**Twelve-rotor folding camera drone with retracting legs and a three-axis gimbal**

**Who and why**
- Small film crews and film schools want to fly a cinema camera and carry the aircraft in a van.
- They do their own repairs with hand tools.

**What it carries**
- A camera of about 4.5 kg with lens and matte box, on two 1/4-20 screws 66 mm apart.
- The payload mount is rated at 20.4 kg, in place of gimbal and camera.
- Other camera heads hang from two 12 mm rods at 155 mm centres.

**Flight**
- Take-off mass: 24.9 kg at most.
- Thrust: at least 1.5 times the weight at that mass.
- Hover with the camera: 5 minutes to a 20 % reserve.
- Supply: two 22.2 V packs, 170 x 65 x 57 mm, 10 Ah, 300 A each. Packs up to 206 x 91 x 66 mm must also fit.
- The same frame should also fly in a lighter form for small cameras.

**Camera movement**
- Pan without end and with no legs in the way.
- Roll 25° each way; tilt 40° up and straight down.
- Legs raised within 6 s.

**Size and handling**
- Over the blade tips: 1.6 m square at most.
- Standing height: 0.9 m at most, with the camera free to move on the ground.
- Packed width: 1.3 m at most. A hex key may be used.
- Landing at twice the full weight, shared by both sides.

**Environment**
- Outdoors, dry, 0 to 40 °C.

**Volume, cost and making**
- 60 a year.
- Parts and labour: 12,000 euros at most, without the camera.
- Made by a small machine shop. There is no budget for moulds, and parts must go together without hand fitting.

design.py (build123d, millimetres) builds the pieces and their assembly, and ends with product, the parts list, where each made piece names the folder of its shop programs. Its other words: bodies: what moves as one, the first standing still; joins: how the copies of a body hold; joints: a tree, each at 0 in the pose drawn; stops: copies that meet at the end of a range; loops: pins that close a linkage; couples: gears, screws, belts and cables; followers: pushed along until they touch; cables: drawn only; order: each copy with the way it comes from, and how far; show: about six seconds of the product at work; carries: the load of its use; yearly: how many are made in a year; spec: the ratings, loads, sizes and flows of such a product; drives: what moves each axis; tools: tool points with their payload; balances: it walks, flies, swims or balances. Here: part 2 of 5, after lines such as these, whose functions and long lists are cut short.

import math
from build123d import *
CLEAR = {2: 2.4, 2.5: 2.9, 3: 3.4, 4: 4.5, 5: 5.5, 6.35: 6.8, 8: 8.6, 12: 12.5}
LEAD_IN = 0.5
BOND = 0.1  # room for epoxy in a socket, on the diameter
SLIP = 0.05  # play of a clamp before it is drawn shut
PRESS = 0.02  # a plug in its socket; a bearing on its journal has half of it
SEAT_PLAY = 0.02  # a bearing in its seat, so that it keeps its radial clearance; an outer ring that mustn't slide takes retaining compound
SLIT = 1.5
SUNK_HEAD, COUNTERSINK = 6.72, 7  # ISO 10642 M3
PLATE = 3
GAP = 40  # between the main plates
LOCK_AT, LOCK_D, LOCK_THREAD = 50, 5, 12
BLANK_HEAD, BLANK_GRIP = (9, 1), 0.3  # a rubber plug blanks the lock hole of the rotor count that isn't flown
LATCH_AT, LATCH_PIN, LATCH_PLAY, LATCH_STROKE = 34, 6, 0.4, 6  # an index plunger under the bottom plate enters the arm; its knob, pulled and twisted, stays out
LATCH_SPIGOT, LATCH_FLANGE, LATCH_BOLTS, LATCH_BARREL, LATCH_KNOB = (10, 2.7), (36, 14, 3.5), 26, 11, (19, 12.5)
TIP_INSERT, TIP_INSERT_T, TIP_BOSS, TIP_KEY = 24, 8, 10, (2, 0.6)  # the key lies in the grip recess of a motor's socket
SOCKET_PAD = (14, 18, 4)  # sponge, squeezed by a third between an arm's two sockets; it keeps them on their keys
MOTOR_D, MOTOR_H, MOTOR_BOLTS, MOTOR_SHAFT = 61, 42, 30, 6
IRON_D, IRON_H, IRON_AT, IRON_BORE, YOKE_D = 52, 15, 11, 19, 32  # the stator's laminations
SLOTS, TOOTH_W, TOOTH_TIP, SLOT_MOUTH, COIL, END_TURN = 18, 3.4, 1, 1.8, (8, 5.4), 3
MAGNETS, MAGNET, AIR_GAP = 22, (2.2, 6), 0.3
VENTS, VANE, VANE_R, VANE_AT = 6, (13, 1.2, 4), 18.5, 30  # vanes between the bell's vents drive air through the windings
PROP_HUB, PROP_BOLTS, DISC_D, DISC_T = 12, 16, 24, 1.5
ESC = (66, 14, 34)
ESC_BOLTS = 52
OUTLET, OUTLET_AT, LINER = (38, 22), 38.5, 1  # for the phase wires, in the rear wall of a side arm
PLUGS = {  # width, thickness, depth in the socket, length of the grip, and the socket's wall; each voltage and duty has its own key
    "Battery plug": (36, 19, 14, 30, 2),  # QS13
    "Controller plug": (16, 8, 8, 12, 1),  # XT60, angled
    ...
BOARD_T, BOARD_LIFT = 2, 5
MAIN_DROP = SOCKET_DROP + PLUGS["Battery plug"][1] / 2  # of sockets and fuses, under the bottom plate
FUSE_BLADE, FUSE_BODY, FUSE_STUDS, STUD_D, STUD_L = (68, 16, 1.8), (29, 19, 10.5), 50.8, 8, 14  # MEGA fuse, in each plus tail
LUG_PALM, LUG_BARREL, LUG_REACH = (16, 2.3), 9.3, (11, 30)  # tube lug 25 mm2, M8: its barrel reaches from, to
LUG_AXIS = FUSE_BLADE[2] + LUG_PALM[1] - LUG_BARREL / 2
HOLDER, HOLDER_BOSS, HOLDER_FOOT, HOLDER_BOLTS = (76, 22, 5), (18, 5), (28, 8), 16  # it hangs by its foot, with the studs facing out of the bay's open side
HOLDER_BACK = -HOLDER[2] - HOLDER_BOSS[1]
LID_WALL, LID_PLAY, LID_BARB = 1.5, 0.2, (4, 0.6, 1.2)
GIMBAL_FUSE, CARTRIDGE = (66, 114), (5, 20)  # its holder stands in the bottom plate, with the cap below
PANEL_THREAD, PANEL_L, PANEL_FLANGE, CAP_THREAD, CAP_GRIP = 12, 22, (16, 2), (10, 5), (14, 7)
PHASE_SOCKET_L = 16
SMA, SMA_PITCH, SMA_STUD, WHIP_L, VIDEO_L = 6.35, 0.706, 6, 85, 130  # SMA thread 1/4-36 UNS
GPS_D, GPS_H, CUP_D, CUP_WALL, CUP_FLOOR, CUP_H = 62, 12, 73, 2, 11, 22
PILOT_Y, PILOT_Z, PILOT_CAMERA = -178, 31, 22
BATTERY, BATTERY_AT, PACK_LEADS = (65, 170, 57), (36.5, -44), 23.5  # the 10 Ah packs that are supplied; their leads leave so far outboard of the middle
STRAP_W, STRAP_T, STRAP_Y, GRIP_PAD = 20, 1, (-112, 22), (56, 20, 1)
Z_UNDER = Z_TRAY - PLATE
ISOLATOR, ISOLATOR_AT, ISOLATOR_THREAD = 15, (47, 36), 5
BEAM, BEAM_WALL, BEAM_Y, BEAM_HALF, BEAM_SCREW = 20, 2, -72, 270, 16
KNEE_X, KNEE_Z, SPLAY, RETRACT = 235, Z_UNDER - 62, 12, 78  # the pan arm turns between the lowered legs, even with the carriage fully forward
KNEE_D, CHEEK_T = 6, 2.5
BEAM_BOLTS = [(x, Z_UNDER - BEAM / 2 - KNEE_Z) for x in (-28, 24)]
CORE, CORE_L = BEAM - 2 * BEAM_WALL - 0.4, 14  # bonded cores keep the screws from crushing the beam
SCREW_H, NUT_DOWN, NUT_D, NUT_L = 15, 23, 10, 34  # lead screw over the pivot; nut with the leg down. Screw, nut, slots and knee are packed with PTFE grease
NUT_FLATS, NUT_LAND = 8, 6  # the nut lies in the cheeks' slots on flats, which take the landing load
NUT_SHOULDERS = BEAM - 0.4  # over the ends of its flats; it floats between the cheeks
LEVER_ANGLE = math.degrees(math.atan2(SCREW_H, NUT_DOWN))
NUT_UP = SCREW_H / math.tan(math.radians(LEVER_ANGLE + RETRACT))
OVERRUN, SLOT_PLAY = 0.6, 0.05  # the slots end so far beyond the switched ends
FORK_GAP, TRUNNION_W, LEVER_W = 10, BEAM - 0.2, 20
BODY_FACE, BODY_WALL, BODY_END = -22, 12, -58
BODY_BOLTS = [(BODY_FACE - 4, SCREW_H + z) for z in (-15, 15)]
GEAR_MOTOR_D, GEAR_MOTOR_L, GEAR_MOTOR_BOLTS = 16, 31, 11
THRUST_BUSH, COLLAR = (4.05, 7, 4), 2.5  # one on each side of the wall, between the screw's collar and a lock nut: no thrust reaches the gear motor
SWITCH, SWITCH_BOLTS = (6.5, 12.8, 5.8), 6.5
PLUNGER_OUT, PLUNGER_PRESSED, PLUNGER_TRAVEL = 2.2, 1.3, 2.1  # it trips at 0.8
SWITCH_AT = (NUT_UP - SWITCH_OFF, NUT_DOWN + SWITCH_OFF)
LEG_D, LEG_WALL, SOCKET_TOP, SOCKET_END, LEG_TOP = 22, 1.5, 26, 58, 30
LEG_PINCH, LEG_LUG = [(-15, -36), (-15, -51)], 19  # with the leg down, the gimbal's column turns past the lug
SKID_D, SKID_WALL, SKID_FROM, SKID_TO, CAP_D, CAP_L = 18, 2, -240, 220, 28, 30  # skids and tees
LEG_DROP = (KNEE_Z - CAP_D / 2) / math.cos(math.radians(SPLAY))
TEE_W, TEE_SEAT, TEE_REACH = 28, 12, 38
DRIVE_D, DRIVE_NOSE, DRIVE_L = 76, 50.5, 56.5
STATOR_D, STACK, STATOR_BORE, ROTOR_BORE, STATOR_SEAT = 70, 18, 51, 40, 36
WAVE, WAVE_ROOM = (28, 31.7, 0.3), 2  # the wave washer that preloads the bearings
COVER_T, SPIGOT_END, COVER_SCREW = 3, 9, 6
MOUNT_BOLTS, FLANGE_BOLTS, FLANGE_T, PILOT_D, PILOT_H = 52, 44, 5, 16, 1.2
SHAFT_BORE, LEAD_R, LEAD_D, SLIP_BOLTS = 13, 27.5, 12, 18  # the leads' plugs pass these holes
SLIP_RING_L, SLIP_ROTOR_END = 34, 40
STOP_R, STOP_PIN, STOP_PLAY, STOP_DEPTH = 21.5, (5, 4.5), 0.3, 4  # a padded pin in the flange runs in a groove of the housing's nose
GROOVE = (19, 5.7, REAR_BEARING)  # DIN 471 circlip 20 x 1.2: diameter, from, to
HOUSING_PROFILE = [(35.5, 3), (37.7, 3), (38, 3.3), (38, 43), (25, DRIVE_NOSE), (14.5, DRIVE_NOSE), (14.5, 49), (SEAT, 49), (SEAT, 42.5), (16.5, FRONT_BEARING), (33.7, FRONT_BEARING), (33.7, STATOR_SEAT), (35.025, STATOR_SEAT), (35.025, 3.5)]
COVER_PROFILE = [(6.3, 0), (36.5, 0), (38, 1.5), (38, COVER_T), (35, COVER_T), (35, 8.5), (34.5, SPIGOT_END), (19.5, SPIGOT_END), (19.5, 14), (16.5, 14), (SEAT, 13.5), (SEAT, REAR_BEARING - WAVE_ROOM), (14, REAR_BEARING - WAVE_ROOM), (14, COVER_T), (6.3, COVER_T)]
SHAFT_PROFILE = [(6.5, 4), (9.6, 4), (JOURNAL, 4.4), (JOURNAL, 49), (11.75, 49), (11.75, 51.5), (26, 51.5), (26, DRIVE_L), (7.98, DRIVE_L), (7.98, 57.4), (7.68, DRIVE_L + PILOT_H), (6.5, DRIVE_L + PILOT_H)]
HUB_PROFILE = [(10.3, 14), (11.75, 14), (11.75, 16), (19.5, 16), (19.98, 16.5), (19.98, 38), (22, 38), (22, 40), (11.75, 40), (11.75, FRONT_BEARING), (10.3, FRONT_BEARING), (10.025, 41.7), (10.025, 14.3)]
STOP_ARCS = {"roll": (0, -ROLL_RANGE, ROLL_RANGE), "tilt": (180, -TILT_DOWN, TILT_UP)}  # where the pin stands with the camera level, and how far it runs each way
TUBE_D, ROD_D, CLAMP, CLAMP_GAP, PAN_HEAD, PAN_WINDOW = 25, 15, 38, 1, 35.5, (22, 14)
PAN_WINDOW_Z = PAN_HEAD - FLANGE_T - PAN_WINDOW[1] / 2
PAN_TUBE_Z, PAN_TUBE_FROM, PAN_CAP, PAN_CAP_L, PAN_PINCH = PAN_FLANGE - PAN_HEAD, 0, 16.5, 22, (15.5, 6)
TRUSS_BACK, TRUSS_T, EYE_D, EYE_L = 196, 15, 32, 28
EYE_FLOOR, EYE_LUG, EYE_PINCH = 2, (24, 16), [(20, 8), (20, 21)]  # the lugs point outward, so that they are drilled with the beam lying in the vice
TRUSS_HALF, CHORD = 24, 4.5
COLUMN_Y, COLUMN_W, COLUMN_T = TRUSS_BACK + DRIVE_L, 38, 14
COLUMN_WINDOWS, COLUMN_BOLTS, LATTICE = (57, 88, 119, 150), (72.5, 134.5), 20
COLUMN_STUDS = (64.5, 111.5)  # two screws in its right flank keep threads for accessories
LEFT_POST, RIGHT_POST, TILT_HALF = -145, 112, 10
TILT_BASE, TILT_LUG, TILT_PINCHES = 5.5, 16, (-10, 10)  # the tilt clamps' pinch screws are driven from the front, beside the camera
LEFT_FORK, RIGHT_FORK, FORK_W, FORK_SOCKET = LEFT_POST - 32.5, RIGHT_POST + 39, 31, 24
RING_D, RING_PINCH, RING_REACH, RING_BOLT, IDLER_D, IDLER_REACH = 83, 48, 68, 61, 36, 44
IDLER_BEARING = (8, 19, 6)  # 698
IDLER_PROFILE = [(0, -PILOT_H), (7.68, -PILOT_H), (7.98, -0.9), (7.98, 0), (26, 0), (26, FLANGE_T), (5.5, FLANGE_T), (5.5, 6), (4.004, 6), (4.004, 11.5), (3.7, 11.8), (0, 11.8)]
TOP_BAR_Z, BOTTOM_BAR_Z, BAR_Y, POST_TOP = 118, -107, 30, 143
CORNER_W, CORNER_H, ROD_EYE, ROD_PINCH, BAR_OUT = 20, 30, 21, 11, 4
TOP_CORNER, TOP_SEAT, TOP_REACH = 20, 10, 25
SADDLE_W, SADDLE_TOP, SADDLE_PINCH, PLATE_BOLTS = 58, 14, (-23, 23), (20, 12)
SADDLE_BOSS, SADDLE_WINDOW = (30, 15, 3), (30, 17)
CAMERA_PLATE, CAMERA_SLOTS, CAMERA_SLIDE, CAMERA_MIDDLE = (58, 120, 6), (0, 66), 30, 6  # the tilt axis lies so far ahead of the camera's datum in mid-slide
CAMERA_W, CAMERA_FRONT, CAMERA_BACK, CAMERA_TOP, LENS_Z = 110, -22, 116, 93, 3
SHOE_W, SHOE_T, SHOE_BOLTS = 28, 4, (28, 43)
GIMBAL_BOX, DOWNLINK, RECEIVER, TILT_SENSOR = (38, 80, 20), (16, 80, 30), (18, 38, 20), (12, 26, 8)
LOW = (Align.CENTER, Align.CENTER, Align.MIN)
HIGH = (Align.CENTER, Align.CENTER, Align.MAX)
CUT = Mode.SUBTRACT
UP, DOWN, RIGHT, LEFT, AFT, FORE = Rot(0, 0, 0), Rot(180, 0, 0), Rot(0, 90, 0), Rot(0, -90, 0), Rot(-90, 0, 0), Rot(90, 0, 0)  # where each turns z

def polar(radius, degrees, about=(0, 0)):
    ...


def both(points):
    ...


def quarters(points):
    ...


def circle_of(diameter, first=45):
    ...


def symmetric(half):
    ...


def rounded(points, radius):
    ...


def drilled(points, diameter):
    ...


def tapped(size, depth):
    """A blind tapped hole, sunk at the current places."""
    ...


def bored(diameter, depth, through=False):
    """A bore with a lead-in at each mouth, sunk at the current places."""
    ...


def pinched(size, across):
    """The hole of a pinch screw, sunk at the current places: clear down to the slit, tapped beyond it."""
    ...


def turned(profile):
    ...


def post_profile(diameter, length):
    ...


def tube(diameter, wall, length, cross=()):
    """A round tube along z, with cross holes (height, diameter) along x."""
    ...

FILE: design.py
def make_knee_core():
    """It ends flush with the beam; its origin lies over the knee, and its threads run along z."""
    (inner, _), (outer, _) = BEAM_BOLTS
    with BuildPart() as block:
        with BuildSketch():
            with Locations((inner - CORE_L / 2, 0)):
                Rectangle(BEAM_HALF - KNEE_X - inner + CORE_L / 2, CORE, align=(Align.MIN, Align.CENTER))
            with Locations(((inner + outer) / 2, 0)):
                SlotOverall(outer - inner - CORE_L, CORE - 5, mode=CUT)
            drilled([(inner, 0), (outer, 0)], 4)
        extrude(amount=CORE / 2, both=True)
    return block.part


def leaning(points):
    """Points of the retract, which leans with the leg, in the upright cheek."""
    return [polar(v, SPLAY + 90, polar(u, SPLAY)) for u, v in points]


def switch_bolts():
    return [(x, SCREW_H + k * SWITCH_BOLTS / 2) for x in SWITCH_AT for k in (1, -1)]


def make_retract_cheek():
    top, band, outer = Z_UNDER - KNEE_Z, 41, BEAM_HALF - KNEE_X
    with BuildPart() as cheek:
        with BuildSketch():
            add(rounded([*leaning([(-31, 35), (-31, -6), (-10, -13), (21, -13), (25.5, 6), (37, 6.5), (37, 24)]), (outer, band), (outer, top), (-40, top), (-40, band)], 2.5))
            add(rounded([(-20, 27), (11, 33), (11, band + 3), (-20, band + 3)], 2.5), mode=CUT)
            SlotCenterPoint(*leaning([((NUT_UP + NUT_DOWN) / 2, SCREW_H), (NUT_DOWN + NUT_LAND / 2, SCREW_H)]), NUT_FLATS + SLOT_PLAY, mode=CUT)
            drilled([(0, 0)], KNEE_D)
            drilled(BEAM_BOLTS, CLEAR[4])
            drilled(leaning(BODY_BOLTS), CLEAR[3])
            drilled(leaning(switch_bolts()), 2)
        extrude(amount=CHEEK_T)
    return cheek.part


def make_retract_body():
    back, half = BODY_FACE - BODY_WALL, BEAM / 2
    (_, low), (_, high) = BODY_BOLTS
    with BuildPart() as body:
        with BuildSketch(Plane.XZ) as side:
            Polygon((BODY_END, SCREW_H - half), (back, SCREW_H - half), (back, low - 4), (BODY_FACE, low - 4), (BODY_FACE, high + 4), (back, high + 4), (back, SCREW_H + half), (BODY_END, SCREW_H + half), align=None)
            fillet([v for v in side.vertices() if abs(v.X - back) < 0.01 and abs(abs(v.Y - SCREW_H) - half) < 0.01], 4.5)
            drilled(BODY_BOLTS, 3)
        extrude(amount=half, both=True)
        with Locations(Pos(BODY_END, 0, SCREW_H) * LEFT):
            bored(GEAR_MOTOR_D + 0.1, back - BODY_END)
            Cylinder(THRUST_BUSH[1] / 2 + 0.1, back - BODY_END + COLLAR + THRUST_BUSH[2], align=HIGH, mode=CUT)
        with Locations(Pos(BODY_FACE, 0, SCREW_H) * RIGHT):
            Cylinder(CLEAR[4] / 2, BODY_WALL, align=HIGH, mode=CUT)
            with GridLocations(GEAR_MOTOR_BOLTS, 1, 2, 1):
                Cylinder(CLEAR[2] / 2, BODY_WALL, align=HIGH, mode=CUT)
    return body.part


def make_trunnion():
    """Its forked lever has closed slots, in which the lead nut slides."""
    neck, lever, wide = 16, math.hypot(NUT_DOWN + OVERRUN, SCREW_H), LEG_D + 6
    with BuildPart() as trunnion:
        with BuildSketch(Plane.XZ) as side:
            SlotCenterPoint(polar(lever / 2, LEVER_ANGLE), polar(lever, LEVER_ANGLE), LEVER_W)
            Rectangle(neck, SOCKET_TOP, align=(Align.CENTER, Align.MAX))
            with Locations((0, -SOCKET_TOP)):
                Rectangle(neck + 3.7, 0.5, align=(Align.CENTER, Align.MAX))
            fillet([v for v in side.vertices() if abs(abs(v.X) - neck / 2) < 0.01 and v.Y < 0], 1.8)
            SlotCenterPoint(polar((SCREW_H - 0.5 + lever) / 2, LEVER_ANGLE), polar(lever, LEVER_ANGLE), NUT_D + SLOT_PLAY, mode=CUT)
            drilled([(0, 0)], KNEE_D + 0.03)
        extrude(amount=TRUNNION_W / 2, both=True)
        with Locations((0, 0, -9)):
            Box(4 * lever, FORK_GAP, 2 * lever, align=LOW, mode=CUT)
        with BuildSketch(Plane.XY.offset(-SOCKET_END)):
            Circle(wide / 2)
            Rectangle(LEG_LUG, wide, align=(Align.MAX, Align.CENTER))
        extrude(amount=SOCKET_END - SOCKET_TOP)
        with Locations(Pos(0, 0, -SOCKET_END) * DOWN):
            bored(LEG_D + SLIP, SOCKET_END - LEG_TOP)
        with Locations(*[Pos(x, wide / 2, z) * AFT for x, z in LEG_PINCH]):
            pinched(3, wide)
        with Locations((1 - LEG_D / 2, 0, -SOCKET_END)):
            Box(wide, SLIT, SOCKET_END, align=(Align.MAX, Align.CENTER, Align.MIN), mode=CUT)
    return trunnion.part


def lead_nut_profile():
    return [(r, z - NUT_L / 2) for r, z in post_profile(NUT_D - 0.03, NUT_L)]


def make_lead_nut():
    with BuildPart() as nut:
        revolve(turned(lead_nut_profile()), Axis.Z)
        with Locations(*[facing * Pos(0, side * NUT_FLATS, NUT_SHOULDERS / 2) for facing in (UP, DOWN) for side in (1, -1)]):
            Box(NUT_D, NUT_FLATS + 0.02, NUT_L, align=LOW, mode=CUT)
        with Locations(RIGHT):
            Cylinder(2, 2 * NUT_D, mode=CUT)
    return nut.part


def make_leg():
    return tube(LEG_D, LEG_WALL, LEG_DROP - LEG_TOP - TEE_SEAT)


def make_skid():
    return tube(SKID_D, SKID_WALL, SKID_TO - SKID_FROM)


def make_skid_tee():
    """The skid runs through it along z; the leg stands in the socket on +x."""
    half = TEE_W / 2
    with BuildPart() as tee:
        with BuildSketch() as side:
            Polygon((-TEE_SEAT, -5), (-4, -half), (half, -half), (half, half), (-4, half), (-TEE_SEAT, 5), align=None)
            fillet([v for v in side.vertices() if v.X < 0], 6)
        extrude(amount=half, both=True)
        with Locations(Pos(TEE_REACH, 0, 0) * RIGHT):
            Cylinder(half - 0.5, TEE_REACH - TEE_SEAT, align=HIGH)
            bored(LEG_D + BOND, TEE_REACH - TEE_SEAT)
        with Locations((0, 0, half)):
            bored(SKID_D + BOND, TEE_W, through=True)
    return tee.part


# ---------------------------------------------------------------- gimbal


def cover_screws():
    return [Rot(0, 0, 22.5 + 45 * k) * Pos(DRIVE_D / 2, 0, COVER_SCREW) * RIGHT for k in range(8)]


def stop_groove(middle, least, most):
    """The pin meets its round ends at the ends of the axis's range."""
    short = math.degrees(STOP_PLAY / STOP_R)
    with BuildSketch() as groove:
        with BuildLine(mode=Mode.PRIVATE) as path:
            CenterArc((0, 0), STOP_R, middle + least + short, most - least - 2 * short)
        SlotArc(path.edge(), STOP_PIN[0] + 2 * STOP_PLAY)
    return groove.sketch


def make_drive_housing():
    """It has the grooves of both roll and tilt; the pan drive has no pin."""
    with BuildPart() as housing:
        revolve(turned(HOUSING_PROFILE), Axis.Z)
        with Locations(*cover_screws()):
            Cylinder(CLEAR[2.5] / 2, 8, mode=CUT)
        with BuildSketch(Plane.XY.offset(DRIVE_NOSE)):
            add([stop_groove(*arc) for arc in STOP_ARCS.values()])
        extrude(amount=-STOP_DEPTH, mode=CUT)
    return housing.part


def make_drive_cover():
    with BuildPart() as cover:
        revolve(turned(COVER_PROFILE), Axis.Z)
        for points, diameter in ((circle_of(MOUNT_BOLTS), 4), (both([(SLIP_BOLTS / 2, 0)]), 2), ([(0, LEAD_R)], LEAD_D)):
            with Locations(*points):
                Cylinder(diameter / 2, SPIGOT_END, align=LOW, mode=CUT)
        with Locations(*[at * Pos(0, 0, (STATOR_D - DRIVE_D) / 2) for at in cover_screws()]):
            tapped(2.5, 6)
    return cover.part


def make_drive_shaft():
    diameter, start, end = GROOVE
    with BuildPart() as shaft:
        revolve(turned(SHAFT_PROFILE), Axis.Z)
        revolve(turned([(diameter / 2, start), (diameter, start), (diameter, end), (diameter / 2, end)]), Axis.Z, mode=CUT)
        with Locations(*[(x, y, DRIVE_L) for x, y in [*circle_of(FLANGE_BOLTS), (STOP_R, 0)]]):
            Cylinder(1.5, FLANGE_T, align=HIGH, mode=CUT)
    return shaft.part


def make_rotor_hub():
    with BuildPart() as hub:
        revolve(turned(HUB_PROFILE), Axis.Z)
        with PolarLocations(15.5, 12):
            Cylinder(3, DRIVE_L, align=LOW, mode=CUT)
    return hub.part


def half_clamp(bore, back):
    """The section of half a tube clamp: the tube lies along y through the origin, the back is at z = back."""
    with BuildSketch(Plane.XZ) as section:
        add(rounded([(-CLAMP / 2, CLAMP_GAP / 2), (CLAMP / 2, CLAMP_GAP / 2), (CLAMP / 2, back), (-CLAMP / 2, back)], 1))
        Circle(bore / 2, mode=CUT)
    return section.sketch


def flange_seat(back):
    """Pilot and screw holes for a drive's flange, in the face at z = back."""
    with Locations((0, 0, back)):
        bored(PILOT_D, PILOT_H + 0.2)
        with Locations(*circle_of(FLANGE_BOLTS)):
            Cylinder(CLEAR[3] / 2, back, align=HIGH, mode=CUT)


def make_pan_head():
    with BuildPart() as head:
        extrude(half_clamp(TUBE_D, PAN_HEAD), CLAMP / 2, both=True)
        with BuildSketch(Plane.XZ):
            with Locations((0, PAN_WINDOW_Z)):
                SlotOverall(*PAN_WINDOW)
        extrude(amount=CLAMP / 2, both=True, mode=CUT)
        flange_seat(PAN_HEAD)
        with Locations((0, 0, PAN_HEAD)):
            Cylinder(SHAFT_BORE / 2, PAN_HEAD - PAN_WINDOW_Z, align=HIGH, mode=CUT)  # the leads leave by the window, through a grommet
        with Locations(*[Pos(x, y, CLAMP_GAP / 2) * DOWN for x, y in quarters([PAN_PINCH])]):
            tapped(3, 10)
    return head.part


def make_pan_cap():
    with BuildPart() as cap:
        extrude(half_clamp(TUBE_D, PAN_CAP), PAN_CAP_L / 2, both=True)
        with Locations(*quarters([PAN_PINCH])):
            Cylinder(CLEAR[3] / 2, PAN_CAP, align=LOW, mode=CUT)
    return cap.part


def tilt_pinches():
    return [Pos(TILT_LUG / 2, y, -ROD_PINCH) * RIGHT for y in TILT_PINCHES]


def make_tilt_clamp():
    """Four screws hold its base on a flange for good. The upright runs through its slit barrel along y, and is pinched by two others."""
    foot = TILT_HALF - TILT_BASE
    with BuildPart() as clamp:
        with BuildSketch(Plane.XZ) as section:
            Circle(TILT_HALF)
            Rectangle(2 * TILT_HALF, TILT_HALF, align=(Align.CENTER, Align.MIN))
            Rectangle(TILT_LUG, ROD_PINCH + 3.5, align=(Align.CENTER, Align.MAX))
            with Locations((0, TILT_HALF)):
                Rectangle(CLAMP, TILT_BASE, align=(Align.CENTER, Align.MAX))
            fillet([v for v in section.vertices() if abs(v.X) < TILT_HALF + 1 and -TILT_HALF < v.Y < foot + 1 and abs(v.Y) > 1], 2.6)
            fillet([v for v in section.vertices() if v.Y < -ROD_PINCH], 0.7)
        extrude(amount=CLAMP / 2, both=True)
        flange_seat(TILT_HALF)
        with Locations(Pos(0, CLAMP / 2, 0) * AFT):
            bored(ROD_D + SLIP, CLAMP, through=True)
        with Locations(*tilt_pinches()):
            pinched(3, TILT_LUG)
        Box(SLIT, CLAMP, CLAMP, align=HIGH, mode=CUT)
    return clamp.part


def make_pan_tube():
    length = COLUMN_Y + COLUMN_T - PAN_TUBE_FROM
    return tube(TUBE_D, 2, length, [(length - EYE_L / 2, CLEAR[4])])


def column_studs():
    return [Pos(COLUMN_W / 2, y, COLUMN_T / 2) * RIGHT for y in COLUMN_STUDS]


def make_column():
    """It lies on its back: y runs up from the roll axis to the pan tube, z forward."""
    with BuildPart() as column:
        with BuildSketch() as outline:
            Circle(MOUNT_BOLTS / 2 + 9)
            Rectangle(COLUMN_W, PAN_TUBE_Z, align=(Align.CENTER, Align.MIN))
            fillet([v for v in outline.vertices() if 10 < v.Y < 50], 12)
            with Locations(*[(0, y) for y in COLUMN_WINDOWS]):
                RectangleRounded(LATTICE, LATTICE, 4.2, rotation=45, mode=CUT)
            with Locations(*both([(COLUMN_W / 2 - 7.5, (a + b) / 2) for a, b in zip(COLUMN_WINDOWS, COLUMN_WINDOWS[1:])])):
                Circle(4.5, mode=CUT)
            drilled([(0, 0)], SHAFT_BORE + 3)
            drilled([polar(LEAD_R, 90)] + [polar(LEAD_R - 4, angle) for angle in (180, 270, 0)], LEAD_D + 1)  # for the leads; the others lighten it
            drilled(circle_of(MOUNT_BOLTS), CLEAR[4])
            drilled([(0, y) for y in COLUMN_BOLTS], CLEAR[3])
        extrude(amount=COLUMN_T)
        with BuildSketch():
            with Locations((0, PAN_TUBE_Z)):
                RectangleRounded(COLUMN_W, EYE_D, 10)
        extrude(amount=EYE_L)
        with Locations((0, PAN_TUBE_Z, EYE_L)):
            bored(TUBE_D + BOND, EYE_L, through=True)
        with Locations(Pos(0, PAN_TUBE_Z, EYE_L / 2) * RIGHT):
            Cylinder(CLEAR[4] / 2, COLUMN_W, mode=CUT)
        with Locations(*column_studs()):
            tapped(3, 9.5)
    return column.part


def truss_windows(end):
    """The triangles between hub and eye on one side, as a Warren girder."""
    side, reach = math.copysign(1, end), abs(end)
    chord = lambda x, way: Vector(side * x, way * (TRUSS_HALF - CHORD / 2 - (TRUSS_HALF - EYE_D / 2 + 2) * x / reach))
    nodes = [chord(27, 1), chord(27, -1), chord(58, 1), chord(92, -1), chord(reach - 16, 1), chord(reach - 16, -1)]
    for k in range(len(nodes) - 2):
        with BuildSketch() as window:
            add(rounded([tuple(node)[:2] for node in nodes[k : k + 3]], CHORD / 2 + 2.7))
            offset(amount=-CHORD / 2)
        yield window.face()


def eye_outline():
    with BuildSketch() as eye:
        Circle(EYE_D / 2)
        Rectangle(*EYE_LUG, align=(Align.MIN, Align.CENTER))
        fillet([v for v in eye.vertices() if 1 < v.X < EYE_D / 2 and abs(v.Y) > 1], 4.2)
    return eye.sketch


def eye_pinches():
    return [Pos(end + math.copysign(x, end), EYE_LUG[1] / 2, z) * AFT for end in (LEFT_FORK, RIGHT_FORK) for x, z in EYE_PINCH]

def make_roll_beam():
    """It lies on its back: z runs forward from the roll flange. The fork's tubes are pinched in its eyes once the cage has lined up drive and idler."""
    ends, (reach, wide) = [(LEFT_FORK, 0), (RIGHT_FORK, 0)], EYE_LUG
    eyes = [Pos(LEFT_FORK, 0) * Rot(0, 0, 180), Pos(RIGHT_FORK, 0)]
    with BuildPart() as beam:
        with BuildSketch() as outline:
            upper = [(RIGHT_FORK, EYE_D / 2 - 2), (0, TRUSS_HALF), (LEFT_FORK, EYE_D / 2 - 2)]
            Polygon(*upper, *[(x, -y) for x, y in reversed(upper)], align=None)
            with Locations(*ends):
                Circle(EYE_D / 2)
            fillet([v for v in outline.vertices() if 50 < abs(v.X) and abs(v.Y) > 1], 8)
            for end, _ in ends:
                for window in truss_windows(end):
                    add(window, mode=CUT)
            drilled(circle_of(FLANGE_BOLTS), CLEAR[3])
        extrude(amount=TRUSS_T)
        with BuildSketch():
            with Locations(*eyes):
                add(eye_outline())
        extrude(amount=EYE_L)
        with Locations(*[eye * Pos(0, 0, EYE_L) for eye in eyes]):
            bored(TUBE_D + SLIP, EYE_L - EYE_FLOOR)
            Cylinder(TUBE_D / 2 - 2, EYE_L, align=HIGH, mode=CUT)
            Box(reach, SLIT, EYE_L, align=(Align.MIN, Align.CENTER, Align.MAX), mode=CUT)
        with Locations(*eye_pinches()):
            pinched(3, wide)
        with Locations((0, 0, TRUSS_T)):
            bored(PILOT_D, TRUSS_T, through=True)
    return beam.part


def make_motor_fork_tube():
    return tube(TUBE_D, 2, TRUSS_BACK - EYE_FLOOR - RING_REACH + FORK_SOCKET, [(TRUSS_BACK - EYE_FLOOR - RING_BOLT, CLEAR[3])])


def make_idler_fork_tube():
    return tube(TUBE_D, 2, TRUSS_BACK - EYE_FLOOR - IDLER_REACH + FORK_SOCKET)


def fork_socket(reach):
    with Locations(Pos(reach, 0, 0) * RIGHT):
        Cylinder(FORK_W / 2 - 0.5, FORK_SOCKET, align=HIGH)
        bored(TUBE_D + BOND, FORK_SOCKET)


def make_motor_ring():
    lug = 16
    with BuildPart() as ring:
        with BuildSketch() as outline:
            Circle(RING_D / 2)
            Rectangle(RING_REACH - FORK_SOCKET + 5, FORK_W, align=(Align.MIN, Align.CENTER))
            Rectangle(lug, RING_PINCH + 4, align=(Align.CENTER, Align.MIN))
            fillet([v for v in outline.vertices() if abs(math.hypot(v.X, v.Y) - RING_D / 2) < 0.01 and v.X > -lug], 4.2)
        extrude(amount=FORK_W / 2, both=True)
        fork_socket(RING_REACH)
        with Locations((RING_BOLT, 0)):
            Cylinder(CLEAR[3] / 2, FORK_W, mode=CUT)  # cross screw through the tube
        with Locations((0, 0, FORK_W / 2)):
            bored(DRIVE_D + SLIP, FORK_W, through=True)
        with Locations(*[Pos(-lug / 2, RING_PINCH, z) * LEFT for z in (8, -8)]):
            pinched(3, lug)
        Box(SLIT, RING_D, FORK_W, align=(Align.CENTER, Align.MIN, Align.CENTER), mode=CUT)
    return ring.part


OIL_HOLE = Pos(0, -IDLER_D / 2, 0) * FORE  # under the idler head, shut by a screw


def make_idler_head():
    _, outside, wide = IDLER_BEARING
    with BuildPart() as head:
        with BuildSketch() as outline:
            Circle(IDLER_D / 2)
            Rectangle(IDLER_REACH - FORK_SOCKET + 3, FORK_W, align=(Align.MIN, Align.CENTER))
            fillet([v for v in outline.vertices() if abs(math.hypot(v.X, v.Y) - IDLER_D / 2) < 0.01 and v.X > 0], 8)
        extrude(amount=FORK_W / 2, both=True)
        fork_socket(IDLER_REACH)
        with Locations((0, 0, FORK_W / 2)):
            bored(outside + SEAT_PLAY, wide)
        with Locations(Pos(0, 0, -FORK_W / 2) * DOWN):
            bored(outside - 3, FORK_W)
        with Locations(OIL_HOLE):
            Cylinder(1.5, IDLER_D / 2, align=HIGH, mode=CUT)
    return head.part


def make_idler_axle():
    with BuildPart() as axle:
        revolve(turned(IDLER_PROFILE), Axis.Z)
        Box(CLAMP, CLAMP, CLAMP, mode=Mode.INTERSECT)
        with Locations(*circle_of(FLANGE_BOLTS)):
            Cylinder(1.5, FLANGE_T, align=LOW, mode=CUT)
        with Locations((0, 0, IDLER_PROFILE[-1][1])):
            tapped(4, 8.5)
    return axle.part


def make_upright():
    foot = BOTTOM_BAR_Z - CORNER_H / 2
    return tube(ROD_D, 1.5, POST_TOP - foot, [(BOTTOM_BAR_Z - foot, CLEAR[3])])


def make_top_bar():
    return tube(ROD_D, 1.5, RIGHT_POST - LEFT_POST - 2 * TOP_SEAT)


def make_bottom_bar():
    return tube(ROD_D, 1.5, RIGHT_POST - LEFT_POST + CORNER_W + 2 * BAR_OUT)


def make_top_corner():
    """The upright runs through it along z and is pinched; the top bar is bonded into the socket on +x."""
    half = TOP_CORNER / 2
    with BuildPart() as corner:
        with BuildSketch() as side:
            Polygon((-ROD_PINCH - 3.5, -half), (TOP_SEAT + 2, -half), (TOP_SEAT + 2, half), (-ROD_PINCH - 3.5, half), align=None)
            fillet([v for v in side.vertices() if v.X < 0], 0.7)
        extrude(amount=half, both=True)
        with Locations(Pos(TOP_REACH, 0, 0) * RIGHT):
            Cylinder(half - 0.5, TOP_REACH - TOP_SEAT, align=HIGH)
            bored(ROD_D + BOND, TOP_REACH - TOP_SEAT)
        with Locations((0, 0, half)):
            bored(ROD_D + SLIP, TOP_CORNER, through=True)
        with Locations(Pos(-ROD_PINCH, half, 0) * AFT):
            pinched(3, TOP_CORNER)
        Box(TOP_CORNER, SLIT, TOP_CORNER, align=(Align.MAX, Align.CENTER, Align.CENTER), mode=CUT)
    return corner.part


def bar_clamps(wide, screws):
    """Bores, slits and pinch screws for both bottom bars, which run along x."""
    for side in (1, -1):
        with Locations(Pos(wide / 2, side * BAR_Y, 0) * RIGHT):
            bored(ROD_D + SLIP, wide, through=True)
        with Locations(*[Pos(x, side * (BAR_Y + ROD_PINCH), -ROD_EYE / 2) * DOWN for x in screws]):
            pinched(3, ROD_EYE)
        with Locations((0, side * (BAR_Y + ROD_PINCH), 0)):
            Box(wide, 2 * ROD_PINCH, SLIT, mode=CUT)


def make_bottom_corner():
    end, eye = BAR_Y + ROD_PINCH + 4, ROD_EYE / 2
    upper = [(end, eye), (18, eye), (11, CORNER_H / 2)]
    with BuildPart() as corner:
        with BuildSketch(Plane.YZ) as side:
            Polygon(*symmetric([(y, -z) for y, z in reversed(upper)] + upper), align=None)
            fillet([v for v in side.vertices() if abs(v.X) < end - 1], 5.5)
            fillet([v for v in side.vertices() if abs(v.X) > end - 1], 1)
            drilled(both([(BAR_Y / 2, 0)]), 10)  # for lightness
        extrude(amount=CORNER_W / 2, both=True)
        bar_clamps(CORNER_W, [0])
        with Locations((0, 0, CORNER_H / 2)):
            bored(ROD_D + BOND, CORNER_H, through=True)
        with Locations(Pos(CORNER_W / 2, 0, 0) * RIGHT):
            Cylinder(CLEAR[3] / 2, CORNER_W, align=HIGH, mode=CUT)  # cross screw through the upright
    return corner.part


def make_saddle():
    end, eye = BAR_Y + ROD_PINCH + 4, ROD_EYE / 2
    with BuildPart() as saddle:
        with BuildSketch(Plane.YZ) as side:
            Polygon(*symmetric([(BAR_Y - eye, SADDLE_TOP - 6), (BAR_Y - eye, -eye), (end, -eye), (end, eye), (BAR_Y + 6, eye), (BAR_Y, SADDLE_TOP)]), align=None)
            fillet([v for v in side.vertices() if abs(v.Y - SADDLE_TOP + 6) < 0.01 or abs(abs(v.X) - BAR_Y - 6) < 0.01], 5.5)
        extrude(amount=SADDLE_W / 2, both=True)
        with BuildSketch(Plane.XZ.offset(end)):
            SlotOverall(*SADDLE_BOSS[:2])
        extrude(amount=SADDLE_BOSS[2])
        bar_clamps(SADDLE_W, SADDLE_PINCH)
        with BuildSketch():
            SlotCenterToCenter(CAMERA_SLIDE, 10.5, rotation=90)  # clears the camera screw's head
            for side in (1, -1):
                with Locations((0, side * (BAR_Y + ROD_PINCH - SADDLE_WINDOW[1] / 2))):
                    RectangleRounded(*SADDLE_WINDOW, 4.5)  # for lightness
        extrude(amount=SADDLE_TOP, both=True, mode=CUT)
        with Locations(*quarters([PLATE_BOLTS])):
            Cylinder(2, SADDLE_TOP, align=LOW, mode=CUT)
    return saddle.part


def make_camera_plate():
    wide, long, thick = CAMERA_PLATE
    with BuildPart() as plate:
        with BuildSketch():
            with Locations((0, long / 2 - BAR_Y)):
                RectangleRounded(wide, long, 5)
            with Locations(*[(0, y) for y in CAMERA_SLOTS]):
                SlotCenterToCenter(CAMERA_SLIDE, CLEAR[6.35], rotation=90, mode=CUT)  # for 1/4-20 camera screws
            with Locations(*both([(17, 45)])):
                SlotOverall(34, 12, rotation=90, mode=CUT)
        extrude(amount=thick)
        with Locations(*[(x, y, thick) for x, y in quarters([PLATE_BOLTS])]):
            CounterBoreHole(CLEAR[4] / 2, 4, 2.5)
    return plate.part


def shoe_slot():
    """The middle and the length of the slot in which both screws of the camera's top slide."""
    first, last = SHOE_BOLTS
    return CAMERA_MIDDLE + (first + last) / 2, last - first + CAMERA_SLIDE


def make_top_clamp():
    (middle, long), eye, lug = shoe_slot(), ROD_EYE / 2, -ROD_PINCH - 4
    foot, toe = CAMERA_TOP - TOP_BAR_Z, middle + long / 2 + 6
    with BuildPart() as clamp:
        with BuildSketch(Plane.YZ) as side:
            Circle(eye)
            Polygon((0, eye), (lug, eye), (lug, -eye), (-5, -eye), (-5, foot), (toe, foot), (toe, foot + SHOE_T), (5, foot + SHOE_T), (5, 0), align=None)
            fillet([v for v in side.vertices() if abs(abs(v.X) - 5) < 0.01 and v.Y > foot + 1], 4.2)
        extrude(amount=SHOE_W / 2, both=True)
        with Locations(Pos(SHOE_W / 2, 0, 0) * RIGHT):
            bored(ROD_D + SLIP, SHOE_W, through=True)
        with Locations((0, -ROD_PINCH, eye)):
            pinched(3, ROD_EYE)
        Box(SHOE_W, 2 * ROD_PINCH, SLIT, align=(Align.CENTER, Align.MAX, Align.CENTER), mode=CUT)
        with BuildSketch(Plane.XY.offset(foot)):
            with Locations((0, middle)):
                SlotCenterToCenter(long, CLEAR[4], rotation=90)
        extrude(amount=SHOE_T, mode=CUT)
    return clamp.part


def make_radio_bracket():
    low, high = COLUMN_BOLTS
    with BuildPart() as bracket:
        with BuildSketch():
            add(rounded([(19, low - 10), (19, high + 10), (-19, high + 10), (-19, 116), (-42, 116), (-42, 62), (-68, 62), (-68, 44), (-19, 44), (-19, low - 10)], 3))
            drilled([(0, y) for y in COLUMN_BOLTS], CLEAR[3])
        extrude(amount=PLATE)
    return bracket.part


# ---------------------------------------------------------------- bought parts

BUTTON_HEADS = {2.5: (4.7, 1.4, 1.5), 3: (5.7, 1.65, 2), 4: (7.6, 2.2, 2.5)}  # ISO 7380: diameter, height, key
CAP_HEADS = {2: (3.8, 2, 1.5), 3: (5.5, 3, 2.5), 4: (7, 4, 3), 6.35: (9.5, 6.35, 4.8)}  # ISO 4762; 6.35 is 1/4-20 UNC


def make_screw(heads, size, length):
    diameter, height, key = heads[size]
    crown = [(diameter / 2, 0.15 * height), (0.45 * diameter, 0.4 * height), (0.2 * diameter + 0.1, height)] if heads is BUTTON_HEADS else [(diameter / 2, 0.9 * height), (0.45 * diameter, height)]
    with BuildPart() as screw:
        revolve(turned([(0, -length), (0.38 * size, -length), (size / 2, 0.12 * size - length), (size / 2, 0), (diameter / 2, 0), *crown, (0, height)]), Axis.Z)
        with BuildSketch(Plane.XY.offset(height)):
            RegularPolygon(key / 2, 6, major_radius=False)
        extrude(amount=-0.55 * height, mode=CUT)
    return screw.part


def make_countersunk_screw(length):
    """M3; its origin is the top of its head."""
    with BuildPart() as screw:
        revolve(turned([(0, -length), (1.2, -length), (1.5, 0.3 - length), (1.5, 1.5 - SUNK_HEAD / 2), (SUNK_HEAD / 2, 0), (0, 0)]), Axis.Z)
        with BuildSketch():
            RegularPolygon(1, 6, major_radius=False)
        extrude(amount=-1.3, mode=CUT)
    return screw.part


def make_plain_nut(size, flats, height, flange=None):
    with BuildPart() as nut:
        with BuildSketch():
            RegularPolygon(flats / 2, 6, major_radius=False)
        extrude(amount=height)
        if flange:
            revolve(turned([(0, 0), (flange / 2, 0), (flange / 2, 1.2), (flats / 2, 2.2), (0, 2.2)]), Axis.Z)
        Cylinder(size / 2, height, align=LOW, mode=CUT)
    return nut.part


def make_lock_nut(size):
    flats, hexagon, height = {3: (5.5, 2.4, 4), 4: (7, 3.2, 5), 5: (8, 4.7, 6.2)}[size]
    with BuildPart() as nut:
        with BuildSketch():
            RegularPolygon(flats / 2, 6, major_radius=False)
        extrude(amount=hexagon)
        Cylinder(0.46 * flats, height, align=LOW)
        Cylinder(size / 2, height, align=LOW, mode=CUT)
    return nut.part


def make_sleeve(bore, outside, length):
    with BuildPart() as sleeve:
        Cylinder(outside / 2, length, align=LOW)
        Cylinder(bore / 2, length, align=LOW, mode=CUT)
    return sleeve.part


def make_wing_screw(size, length):
    """With its captive spring washer."""
    with BuildPart() as screw:
        Cylinder(size + 0.5, 1, align=LOW)
        Cone(size, 0.85 * size, 1.2 * size, align=LOW)
        with BuildSketch(Plane.XZ):
            for side in (1, -1):
                SlotCenterPoint((side * 1.1 * size, 1.4 * size), (side * 1.7 * size, 1.9 * size), 1.4 * size)
        extrude(amount=0.28 * size, both=True)
        Cylinder(size / 2, length, align=HIGH)
    return screw.part


def make_latch_sleeve():
    """Its origin is the face of its flange, which lies under the plate."""
    (spigot, high), (long, wide, thick) = LATCH_SPIGOT, LATCH_FLANGE
    with BuildPart() as sleeve:
        with BuildSketch():
            SlotOverall(long, wide)
            drilled(both([(LATCH_BOLTS / 2, 0)]), 3)
        extrude(amount=-thick)
        Cylinder((spigot - BOND) / 2, high, align=LOW)
        Cylinder(LATCH_BARREL / 2, thick + LATCH_KNOB[1] - 3, align=HIGH)
        Cylinder(LATCH_PIN / 2 + 0.02, 3 * LATCH_KNOB[1], mode=CUT)
    return sleeve.part


def make_latch_pin():
    """With its waisted knob, on the sleeve's origin. Pulled, its tip lies level with the spigot, under the plate's face."""
    pin, tip, (across, high) = LATCH_PIN / 2, LATCH_SPIGOT[1] + LATCH_STROKE, LATCH_KNOB
    rim, skirt = -LATCH_FLANGE[2], LATCH_BARREL / 2 + 0.1
    knob = [(skirt, 2.8 - high), (skirt, 0), (skirt + 1.6, 0), (skirt + 1.6, 6 - high), (across / 2, 4 - high), (across / 2, 1 - high), (across / 2 - 1, -high), (0, -high)]
    with BuildPart() as plunger:
        revolve(turned([(0, tip), (pin - 0.8, tip), (pin, tip - 0.8), (pin, rim + 2.8 - high), *[(r, rim + z) for r, z in knob]]), Axis.Z)
    return plunger.part


def make_blanking_plug():
    with BuildPart() as plug:
        Cylinder(BLANK_HEAD[0] / 2, BLANK_HEAD[1], align=LOW)
        Cylinder((CLEAR[LOCK_D] + BLANK_GRIP) / 2, PLATE - 0.2, align=HIGH)
        chamfer([plug.edges().sort_by(Axis.Z)[k] for k in (0, -1)], 0.4)
    return plug.part


def make_stop_pin():
    diameter, length = STOP_PIN
    with BuildPart() as pin:
        Cylinder(diameter / 2, length, align=LOW)
        Cylinder(1.5, FLANGE_T - 0.5, align=HIGH)
    return pin.part


def make_wave_washer():
    """Drawn 0.2 higher than its room."""
    bore, outside, thick = WAVE
    high, reach = WAVE_ROOM + 0.2 - thick, outside / 2
    wave = [(reach * k / 4, high / 2 * (1 + math.cos(k * math.pi / 2)) - 0.1) for k in range(-5, 6)]
    with BuildPart() as washer:
        with BuildSketch(Plane.XZ):
            with BuildLine():
                Spline(*wave)
                Spline(*[(x, z + thick) for x, z in wave])
                for x, z in (wave[0], wave[-1]):
                    Line((x, z), (x, z + thick))
            make_face()
        extrude(amount=outside, both=True)
        Cylinder(reach, outside, mode=Mode.INTERSECT)
        Cylinder(bore / 2, outside, mode=CUT)
    return washer.part


def make_liner(length, width, deep):
    """A rubber liner for a hole or slot, with its flange on z = 0."""
    with BuildPart() as liner:
        for more, amount, mode in ((3, LINER, Mode.ADD), (-0.05, -deep, Mode.ADD), (-2 * LINER, -deep, CUT), (-2 * LINER, LINER, CUT)):
            with BuildSketch():
                SlotOverall(length + more, width + more) if length > width else Circle((width + more) / 2)
            extrude(amount=amount, mode=mode)
    return liner.part


def make_shoulder_screw():
    grip = BEAM + 2 * CHEEK_T
    with BuildPart() as screw:
        revolve(turned([(0, -grip - 9.5), (2.5, -grip - 9.5), (2.5, -grip), (KNEE_D / 2 - 0.01, -grip), (KNEE_D / 2 - 0.01, 0), (5, 0), (5, 4), (4.5, 4.5), (0, 4.5)]), Axis.Z)
        with BuildSketch(Plane.XY.offset(4.5)):
            RegularPolygon(1.5, 6, major_radius=False)
        extrude(amount=-2.5, mode=CUT)
    return screw.part


def make_motor_base():
    with BuildPart() as base:
        revolve(turned([(5.5, 0), (28, 0), (MOTOR_D / 2, 2.5), (MOTOR_D / 2, 8), (28.5, 8), (27, 6.5), (9.5, 6.5), (9.5, 31), (7.5, 31), (7.5, 26), (5.5, 26), (5.5, 8), (7.5, 8), (7.5, 3), (5.5, 3)]), Axis.Z)
        with Locations((0, 0, 4)):
            with PolarLocations(MOTOR_D / 2, 8, 22.5):
                Box(9, 9, 3, align=LOW, mode=CUT)  # cooling slots
        with Locations(*circle_of(MOTOR_BOLTS)):
            Cylinder(2, 6.5, align=LOW, mode=CUT)
    return base.part


def make_motor_stator():
    with BuildPart() as stator:
        with BuildSketch(Plane.XY.offset(IRON_AT)):
            Circle(IRON_D / 2)
            Circle(IRON_D / 2 - TOOTH_TIP, mode=CUT)
            with PolarLocations(IRON_D / 2, SLOTS, 180 / SLOTS):
                Rectangle(4 * TOOTH_TIP, SLOT_MOUTH, mode=CUT)
            with PolarLocations((YOKE_D + IRON_D) / 4 - TOOTH_TIP / 2, SLOTS):
                Rectangle((IRON_D - YOKE_D) / 2, TOOTH_W)
            Circle(YOKE_D / 2)
            Circle(IRON_BORE / 2, mode=CUT)
        extrude(amount=IRON_H)
        with Locations((0, 0, IRON_AT + IRON_H / 2)):
            with PolarLocations((YOKE_D + IRON_D) / 4 - TOOTH_TIP / 2, SLOTS):
                Box(*COIL, IRON_H + 2 * END_TURN)
    return stator.part


def make_motor_bell():
    pilot = MOTOR_H + PROP_HUB - 2
    groove = [(MOTOR_D / 2 - deep, z) for deep, z in ((0, 22), (0.8, 22.8), (0.8, 24), (0, 24.8))]  # seam of magnet ring and cap
    with BuildPart() as bell:
        revolve(turned([(0, 0.5), (5, 0.5), (5, 3), (3, 3), (3, 31), (4.4, 31), (4.4, 33.5), (25, 33.5), (28.3, 30.5), (28.3, 8.6), (MOTOR_D / 2, 8.6), *groove, (MOTOR_D / 2, 31), (28.5, 36), (23, 39.5), (13, 40), (12, MOTOR_H), (3, MOTOR_H), (3, pilot), (0, pilot)]), Axis.Z)
        with Locations((0, 0, IRON_AT)):
            with PolarLocations(IRON_D / 2 + AIR_GAP + MAGNET[0] / 2, MAGNETS):
                Box(*MAGNET, IRON_H, align=LOW)
        with Locations((0, 0, VANE_AT)):
            with PolarLocations(VANE_R, VENTS):
                Box(*VANE, align=LOW)
        with Locations((0, 0, 32)):
            with PolarLocations(19.5, VENTS, 180 / VENTS):
                Cylinder(4.5, 10, align=LOW, mode=CUT)  # vents
        with Locations(*[(x, y, MOTOR_H) for x, y in both([(PROP_BOLTS / 2, 0)])]):
            Cylinder(1.5, 7.5, align=HIGH, mode=CUT)
    return bell.part


def make_motor_bearings():
    with BuildPart() as pair:
        with Locations((0, 0, 3), (0, 0, 26)):
            Cylinder(7.5, 5, align=LOW)
            Cylinder(MOTOR_SHAFT / 2, 5, align=LOW, mode=CUT)
    return pair.part


def plug_section(name, less):
    """A round plug, or a flat one with its key at the minus end, toward -x."""
    wide, thick = PLUGS[name][:2]
    with BuildSketch() as section:
        if wide == thick:
            Circle((wide - less) / 2)
        else:
            Rectangle(wide - less, thick - less)
            chamfer(section.vertices().group_by(Axis.X)[0], (thick - less) / 4)
    return section.sketch


def socket_hollow(name):
    """Under a mouth at z = 0."""
    _, _, deep, _, wall = PLUGS[name]
    with BuildPart() as hollow:
        extrude(Pos(0, 0, LEAD_IN) * plug_section(name, 2 * wall), deep + LEAD_IN, dir=(0, 0, -1))
    return hollow.part


def make_plug(name):
    """Its socket's mouth is at z = 0."""
    _, _, deep, grip, wall = PLUGS[name]
    with BuildPart() as plug:
        extrude(plug_section(name, 2 * wall - PRESS), deep, dir=(0, 0, -1))
        extrude(plug_section(name, 0 if wall else -PRESS), grip, dir=(0, 0, 1))
    return plug.part


def make_socket(name, length, pins=None, bolts=()):
    """For the plug of this name, with its mouth at z = 0. pins: pitch and hole in the board; bolts: how far behind the mouth."""
    with BuildPart() as socket:
        Box(*PLUGS[name][:2], length, align=HIGH)
        add(socket_hollow(name), mode=CUT)
        if pins:
            with Locations(*[(k * pins[0] / 2, 0, -length) for k in (1, -1)]):
                Cylinder(pins[1] / 2 - 0.1, BOARD_T + 1, align=HIGH)
        for back in bolts:
            with Locations(Pos(0, 0, -back) * AFT):
                Cylinder(CLEAR[3] / 2, length, mode=CUT)
    return socket.part


def make_phase_socket():
    """It has a grip recess in both faces."""
    thick = PLUGS["Phase plug"][1]
    with BuildPart() as socket:
        add(make_socket("Phase plug", PHASE_SOCKET_L))
        with Locations(*[(0, side * thick / 2, -TIP_INSERT / 2) for side in (1, -1)]):
            Box(TIP_BOSS + 0.2, 2 * TIP_KEY[1] + 0.2, TIP_KEY[0] + 0.2, mode=CUT)
    return socket.part


def make_socket_pad():
    with BuildPart() as pad:
        Box(*SOCKET_PAD, align=LOW)
    return pad.part


def make_antenna_jack():
    with BuildPart() as jack:
        with BuildSketch():
            RegularPolygon(4.5, 6, major_radius=False)
        extrude(amount=2)
        Cylinder(2, 7, align=LOW)
        Cylinder(SMA / 2, PLATE + SMA_STUD, align=HIGH)
    return jack.part


def make_antenna(outline):
    """It screws onto an SMA stud."""
    with BuildPart() as antenna:
        revolve(turned([(0, SMA_STUD + 1), (SMA / 2, SMA_STUD + 1), (SMA / 2, 0), (4.5, 0), (4.5, 12), *outline]), Axis.Z)
    return antenna.part


def make_whip_antenna():
    return make_antenna([(3.8, 14), (2.8, WHIP_L - 1), (1.8, WHIP_L), (0, WHIP_L)])


def make_video_antenna():
    return make_antenna([(2, 14), (2, VIDEO_L - 19), (8, VIDEO_L - 15), (8, VIDEO_L - 2), (6, VIDEO_L), (0, VIDEO_L)])


PHASE_SOCKET = Pos(ESC[0] / 2, 0, GAP / 2) * RIGHT


def make_speed_controller():
    long, wide, high = ESC
    with BuildPart() as esc:
        Box(*ESC, align=LOW)
        with Locations(*[(0, side * wide / 2, z) for z in range(9, high - 2, 5) for side in (1, -1)]):
            Box(long - 14, 4, 2.5, mode=CUT)  # between the cooling fins
        with GridLocations(ESC_BOLTS, 1, 2, 1):
            Cylinder(1.5, 6.5, align=LOW, mode=CUT)
        add(PHASE_SOCKET * socket_hollow("Phase plug"), mode=CUT)
    return esc.part


def make_case(size, ports, threads=(), stud=None):
    """A bought unit in its case, standing on z = 0, with its sockets, M3 holes in its underside, and its antenna's stud."""
    with BuildPart() as case:
        with BuildSketch():
            RectangleRounded(size[0], size[1], 3)
        extrude(amount=size[2])
        chamfer(case.edges().group_by(Axis.Z)[-1], 1)
        add([port * socket_hollow(name) for name, port in ports], mode=CUT)
        if stud:
            with Locations(stud):
                Cylinder(SMA / 2, SMA_STUD, align=LOW)
        for at in threads:
            with Locations(at):
                Cylinder(1.5, 9, align=LOW, mode=CUT)
    return case.part


STUDS = {"Video downlink": Pos(0, DOWNLINK[1] / 2, DOWNLINK[2] - 8) * AFT, "Gimbal receiver": Pos(0, -RECEIVER[1] / 2, RECEIVER[2] / 2) * FORE}


def gimbal_box_bolts():
    return [(0, y - sum(COLUMN_BOLTS) / 2) for y in COLUMN_BOLTS]


def make_satellite_antenna():
    with BuildPart() as antenna:
        Cylinder(GPS_D / 2, GPS_H - 1, align=LOW)
        fillet(antenna.edges().group_by(Axis.Z)[-1], 3)
        Cylinder(GPS_D / 2 - 9, GPS_H, align=LOW)
    return antenna.part


def make_pilot_camera():
    with BuildPart() as camera:
        Box(PILOT_CAMERA + 0.2, PILOT_CAMERA, PILOT_CAMERA)
        chamfer(camera.edges(), 1.2)
        with Locations(FORE):
            Cylinder(7, PILOT_CAMERA, align=LOW)
            with Locations((0, 0, PILOT_CAMERA)):
                Cone(3, 6, 2, align=HIGH, mode=CUT)
        with Locations(Pos(PILOT_CAMERA / 2 + 0.1, 0) * RIGHT, Pos(-PILOT_CAMERA / 2 - 0.1, 0) * LEFT):
            Cylinder(1.5, 6.5, align=HIGH, mode=CUT)
    return camera.part


def make_battery():
    with BuildPart() as pack:
        Box(*BATTERY)
        fillet(pack.edges().filter_by(Axis.Y), 3)
    return pack.part


def make_battery_strap():
    high = BATTERY[2] + GRIP_PAD[2] + PLATE
    with BuildPart() as strap:
        with BuildSketch(Plane.XZ):
            with Locations((0, high / 2 - PLATE)):
                RectangleRounded(BATTERY[0] + 2 * STRAP_T, high + 2 * STRAP_T, STRAP_T)
                Rectangle(BATTERY[0], high, mode=CUT)
        extrude(amount=STRAP_W / 2, both=True)
    return strap.part


def make_grip_pad():
    with BuildPart() as pad:
        with BuildSketch():
            RectangleRounded(*GRIP_PAD[:2], 3)
        extrude(amount=GRIP_PAD[2])
    return pad.part


FUSE_HOLES = both([(FUSE_STUDS / 2, 0)])
LID_CATCHES = quarters([(HOLDER_FOOT[0] / 2 + 3, HOLDER[1] / 2)])


def make_pack_fuse():
    """Its blades lie on z = 0."""
    long, wide, thick = FUSE_BLADE
    with BuildPart() as fuse:
        with BuildSketch():
            RectangleRounded(long, wide, 3)
            drilled(FUSE_HOLES, CLEAR[STUD_D])
        extrude(amount=thick)
        with Locations((0, 0, thick / 2)):
            Box(*FUSE_BODY)
    return fuse.part


def make_fuse_holder():
    """Its origin lies between the faces of its terminals; the foot reaches along y to the bottom plate."""
    (long, wide, thick), (barb, deep, high) = HOLDER, LID_BARB
    with BuildPart() as holder:
        with BuildSketch(Plane.XY.offset(HOLDER_BACK)):
            RectangleRounded(long, wide, 2)
        extrude(amount=thick)
        with Locations((0, wide / 2, HOLDER_BACK)):
            Box(HOLDER_FOOT[0], MAIN_DROP - wide / 2, HOLDER_FOOT[1], align=(Align.CENTER, Align.MIN, Align.MIN))
        with Locations(*FUSE_HOLES):
            Cylinder(HOLDER_BOSS[0] / 2, HOLDER_BOSS[1], align=HIGH)
            Cylinder(STUD_D / 2, STUD_L, align=LOW)
        with Locations(*[(x, y, HOLDER_BACK + 1) for x, y in LID_CATCHES]):
            Box(barb + 1, 2 * deep, high + 0.1, align=LOW, mode=CUT)
        with Locations(*[Pos(x, MAIN_DROP, HOLDER_BACK + HOLDER_FOOT[1] / 2) * AFT for x, _ in both([(HOLDER_BOLTS / 2, 0)])]):
            Cylinder(2, 7, align=HIGH, mode=CUT)
    return holder.part


def make_fuse_cover():
    """On the holder's origin. It has notches for the foot, and for a lug along or across each stud."""
    (long, wide, _), (barb, deep, high) = HOLDER, LID_BARB
    rim, roof, notch = HOLDER_BACK + 1, STUD_L + 1, LUG_BARREL + 1.5
    with BuildPart() as cover:
        for more, top, mode in ((LID_PLAY + LID_WALL, roof + LID_WALL, Mode.ADD), (LID_PLAY, roof, CUT)):
            with BuildSketch(Plane.XY.offset(rim)):
                RectangleRounded(long + 2 * more, wide + 2 * more, 2 + more)
            extrude(amount=top - rim, mode=mode)
        with BuildSketch(Plane.XY.offset(rim)):
            Rectangle(2 * long, notch)
            with Locations(*FUSE_HOLES):
                Rectangle(notch, wide, align=(Align.CENTER, Align.MIN))
        extrude(amount=LUG_AXIS + notch / 2 - rim, mode=CUT)
        with Locations((0, wide / 2, HOLDER_BACK)):
            Box(HOLDER_FOOT[0] + 2 * LID_PLAY, wide, HOLDER_FOOT[1] + LID_PLAY, align=LOW, mode=CUT)
        for x, y in LID_CATCHES:
            wall, point = (y + math.copysign(1, y) * out for out in (LID_PLAY, LID_PLAY - deep))
            with BuildSketch(Plane.YZ.offset(x)):
                add(Face(Wire.make_polygon([(wall, rim), (wall, rim + high), (point, rim + high)])))
            extrude(amount=barb / 2, both=True)
    return cover.part


def make_cable_lug():
    """Its palm lies on z = 0, round its hole; the barrel reaches along y."""
    (wide, thick), (start, end) = LUG_PALM, LUG_REACH
    with BuildPart() as lug:
        with Locations(Pos(0, start, thick - LUG_BARREL / 2) * AFT):
            Cylinder(LUG_BARREL / 2, end - start, align=LOW)
        with Locations(Pos(0, start, 0) * Rot(-60, 0, 0)):
            Box(wide, 2 * wide, wide, align=HIGH, mode=CUT)  # where the tube is flattened
        with BuildSketch():
            Circle(wide / 2)
            Polygon((-wide / 2, 0), (wide / 2, 0), (wide / 2, start - 3), (LUG_BARREL / 4, start + 2), (-LUG_BARREL / 4, start + 2), (-wide / 2, start - 3), align=None)
            Circle(CLEAR[STUD_D] / 2, mode=CUT)
        extrude(amount=thick - 0.02)
    return lug.part


def make_panel_holder():
    """Its flange bears on z = 0 from below."""
    (flange, thick), (thread, deep) = PANEL_FLANGE, CAP_THREAD
    with BuildPart() as holder:
        Cylinder(PANEL_THREAD / 2, PANEL_L, align=LOW)
        Cylinder(flange / 2, thick, align=HIGH)
        with Locations((0, 0, -thick)):
            Cylinder(thread / 2, deep + 1, align=LOW, mode=CUT)
            Cylinder(CARTRIDGE[0] / 2 + 0.15, CARTRIDGE[1], align=LOW, mode=CUT)
    return holder.part


def make_fuse_cap():
    """Its shoulder lies on z = 0, and so does the end of the fuse in it."""
    with BuildPart() as cap:
        Cylinder(CAP_GRIP[0] / 2, CAP_GRIP[1], align=HIGH)
        with PolarLocations(CAP_GRIP[0] / 2, 12):
            Cylinder(0.6, CAP_GRIP[1], align=HIGH, mode=CUT)
        Cylinder(CAP_THREAD[0] / 2, CAP_THREAD[1], align=LOW)
        Cylinder(CARTRIDGE[0] / 2 + 0.15, CAP_THREAD[1], align=LOW, mode=CUT)
    return cap.part


def make_gimbal_fuse():
    across, long = CARTRIDGE
    with BuildPart() as fuse:
        Cylinder(across / 2 - 0.2, long, align=LOW)
        with Locations((0, 0, 0), (0, 0, long - across)):
            Cylinder(across / 2 + 0.1, across, align=LOW)
    return fuse.part


def make_isolator():
    with BuildPart() as mount:
        Cylinder(ISOLATOR / 2, ISOLATOR, align=LOW)
        with Locations(Pos(0, 0, ISOLATOR), DOWN):
            Cylinder(2, ISOLATOR_THREAD, align=HIGH, mode=CUT)
    return mount.part


def make_gear_motor():
    with BuildPart() as case:
        Cylinder(GEAR_MOTOR_D / 2, 17, align=HIGH)
        Cylinder(GEAR_MOTOR_D / 2 - 0.3, GEAR_MOTOR_L, align=HIGH)
        Cylinder(2, 8, align=HIGH, mode=CUT)
        with GridLocations(GEAR_MOTOR_BOLTS, 1, 2, 1):
            Cylinder(1, 5, align=HIGH, mode=CUT)
    return case.part


LEAD_SCREW_L = NUT_DOWN + NUT_D / 2 + 1 - BODY_FACE + BODY_WALL


def make_lead_screw():
    with BuildPart() as screw:
        Cylinder(2, LEAD_SCREW_L, align=LOW)
        Cylinder(1.98, 8, align=HIGH)
        with Locations((0, 0, COLLAR)):
            Cylinder(THRUST_BUSH[1] / 2, COLLAR - 0.5, align=HIGH)
    return screw.part

def make_end_switch():
    with BuildPart() as switch:
        Box(*SWITCH, align=LOW)
        with Locations(Pos(SWITCH[0] / 2, 0, SWITCH[2] / 2) * RIGHT):
            Cylinder(0.83, 2 + PLUNGER_TRAVEL, align=HIGH, mode=CUT)
        with GridLocations(1, SWITCH_BOLTS, 1, 2):
            Cylinder(1.1, SWITCH[2], align=LOW, mode=CUT)
    return switch.part


def make_switch_plunger():
    with BuildPart() as plunger:
        with Locations(Pos(SWITCH[0] / 2 + PLUNGER_OUT, 0, SWITCH[2] / 2) * RIGHT):
            Cylinder(0.8, 2 + PLUNGER_OUT, align=HIGH)
    return plunger.part


def make_skid_cap():
    with BuildPart() as cap:
        Cylinder(CAP_D / 2, CAP_L, align=HIGH)
        fillet(cap.edges().group_by(Axis.Z)[-1], 5)
        with Locations((0, 0, -3)):
            Cylinder(SKID_D / 2, CAP_L, align=HIGH, mode=CUT)
    return cap.part


def make_torque_stator():
    with BuildPart() as stack:
        Cylinder(STATOR_D / 2, STACK, align=LOW)
        Cylinder(STATOR_BORE / 2, STACK, align=LOW, mode=CUT)
        with PolarLocations(STATOR_BORE / 2, 18):
            Box(2.4, 1.2, STACK, align=LOW, mode=CUT)  # slot mouths
    return stack.part


def make_torque_windings():
    with BuildPart() as windings:
        for start, way in ((0, -1), (STACK, 1)):
            revolve(turned([(r, start + way * z) for r, z in ((26.8, 0), (33, 0), (33, 3.5), (31.5, 5), (28.3, 5), (26.8, 3.5))]), Axis.Z)
    return windings.part


def make_torque_rotor():
    with BuildPart() as rotor:
        with BuildSketch(Plane.XY.offset(-2)):
            Circle(STATOR_BORE / 2 - 0.6)
            Circle(ROTOR_BORE / 2, mode=CUT)
            with PolarLocations(STATOR_BORE / 2 - 0.6, 20):
                Rectangle(5.4, 0.5, mode=CUT)  # between the magnets
        extrude(amount=STACK + 4)
    return rotor.part


def make_inner_ring(bore, outside, wide):
    return make_sleeve(bore, bore + 0.32 * (outside - bore), wide)


def make_outer_ring(bore, outside, wide):
    shield, ring = bore / 2 + 0.16 * (outside - bore), outside / 2 - 0.16 * (outside - bore)
    with BuildPart() as outer:
        revolve(turned([(shield + 0.02, 0.3), (ring, 0.3), (ring, 0), (outside / 2, 0), (outside / 2, wide), (ring, wide), (ring, wide - 0.3), (shield + 0.02, wide - 0.3)]), Axis.Z)
    return outer.part


def make_circlip():
    inner = GROOVE[0] / 2
    with BuildPart() as ring:
        with BuildSketch():
            with Locations((0, 0.5)):
                Circle(inner + 2.1)
            Rectangle(11.6, inner + 4, align=(Align.CENTER, Align.MAX))
            Circle(inner + 4, mode=Mode.INTERSECT)
            Circle(inner, mode=CUT)
            Rectangle(3.6, 2 * inner, align=(Align.CENTER, Align.MAX), mode=CUT)
            drilled(both([(3.8, -10.9)]), 2)
        extrude(amount=1.2)
    return ring.part


def make_slip_ring():
    with BuildPart() as capsule:
        Cylinder(SLIP_BOLTS / 2 + 3, 2, align=HIGH)
        Cylinder(6.2, SLIP_RING_L, align=LOW)
        with Locations((0, 0, 4)):
            Cylinder(2.7, SLIP_RING_L, align=LOW, mode=CUT)
            Cylinder(4.02, SLIP_RING_L - 6.98, align=LOW, mode=CUT)
        with GridLocations(SLIP_BOLTS, 1, 2, 1):
            Cylinder(CLEAR[2] / 2, 2, align=HIGH, mode=CUT)
    return capsule.part


def make_slip_rotor():
    with BuildPart() as rotor:
        with Locations((0, 0, 4)):
            Cylinder(2.68, SLIP_ROTOR_END - 4, align=LOW)
            Cylinder(4, SLIP_RING_L - 7, align=LOW)  # contact rings
    return rotor.part
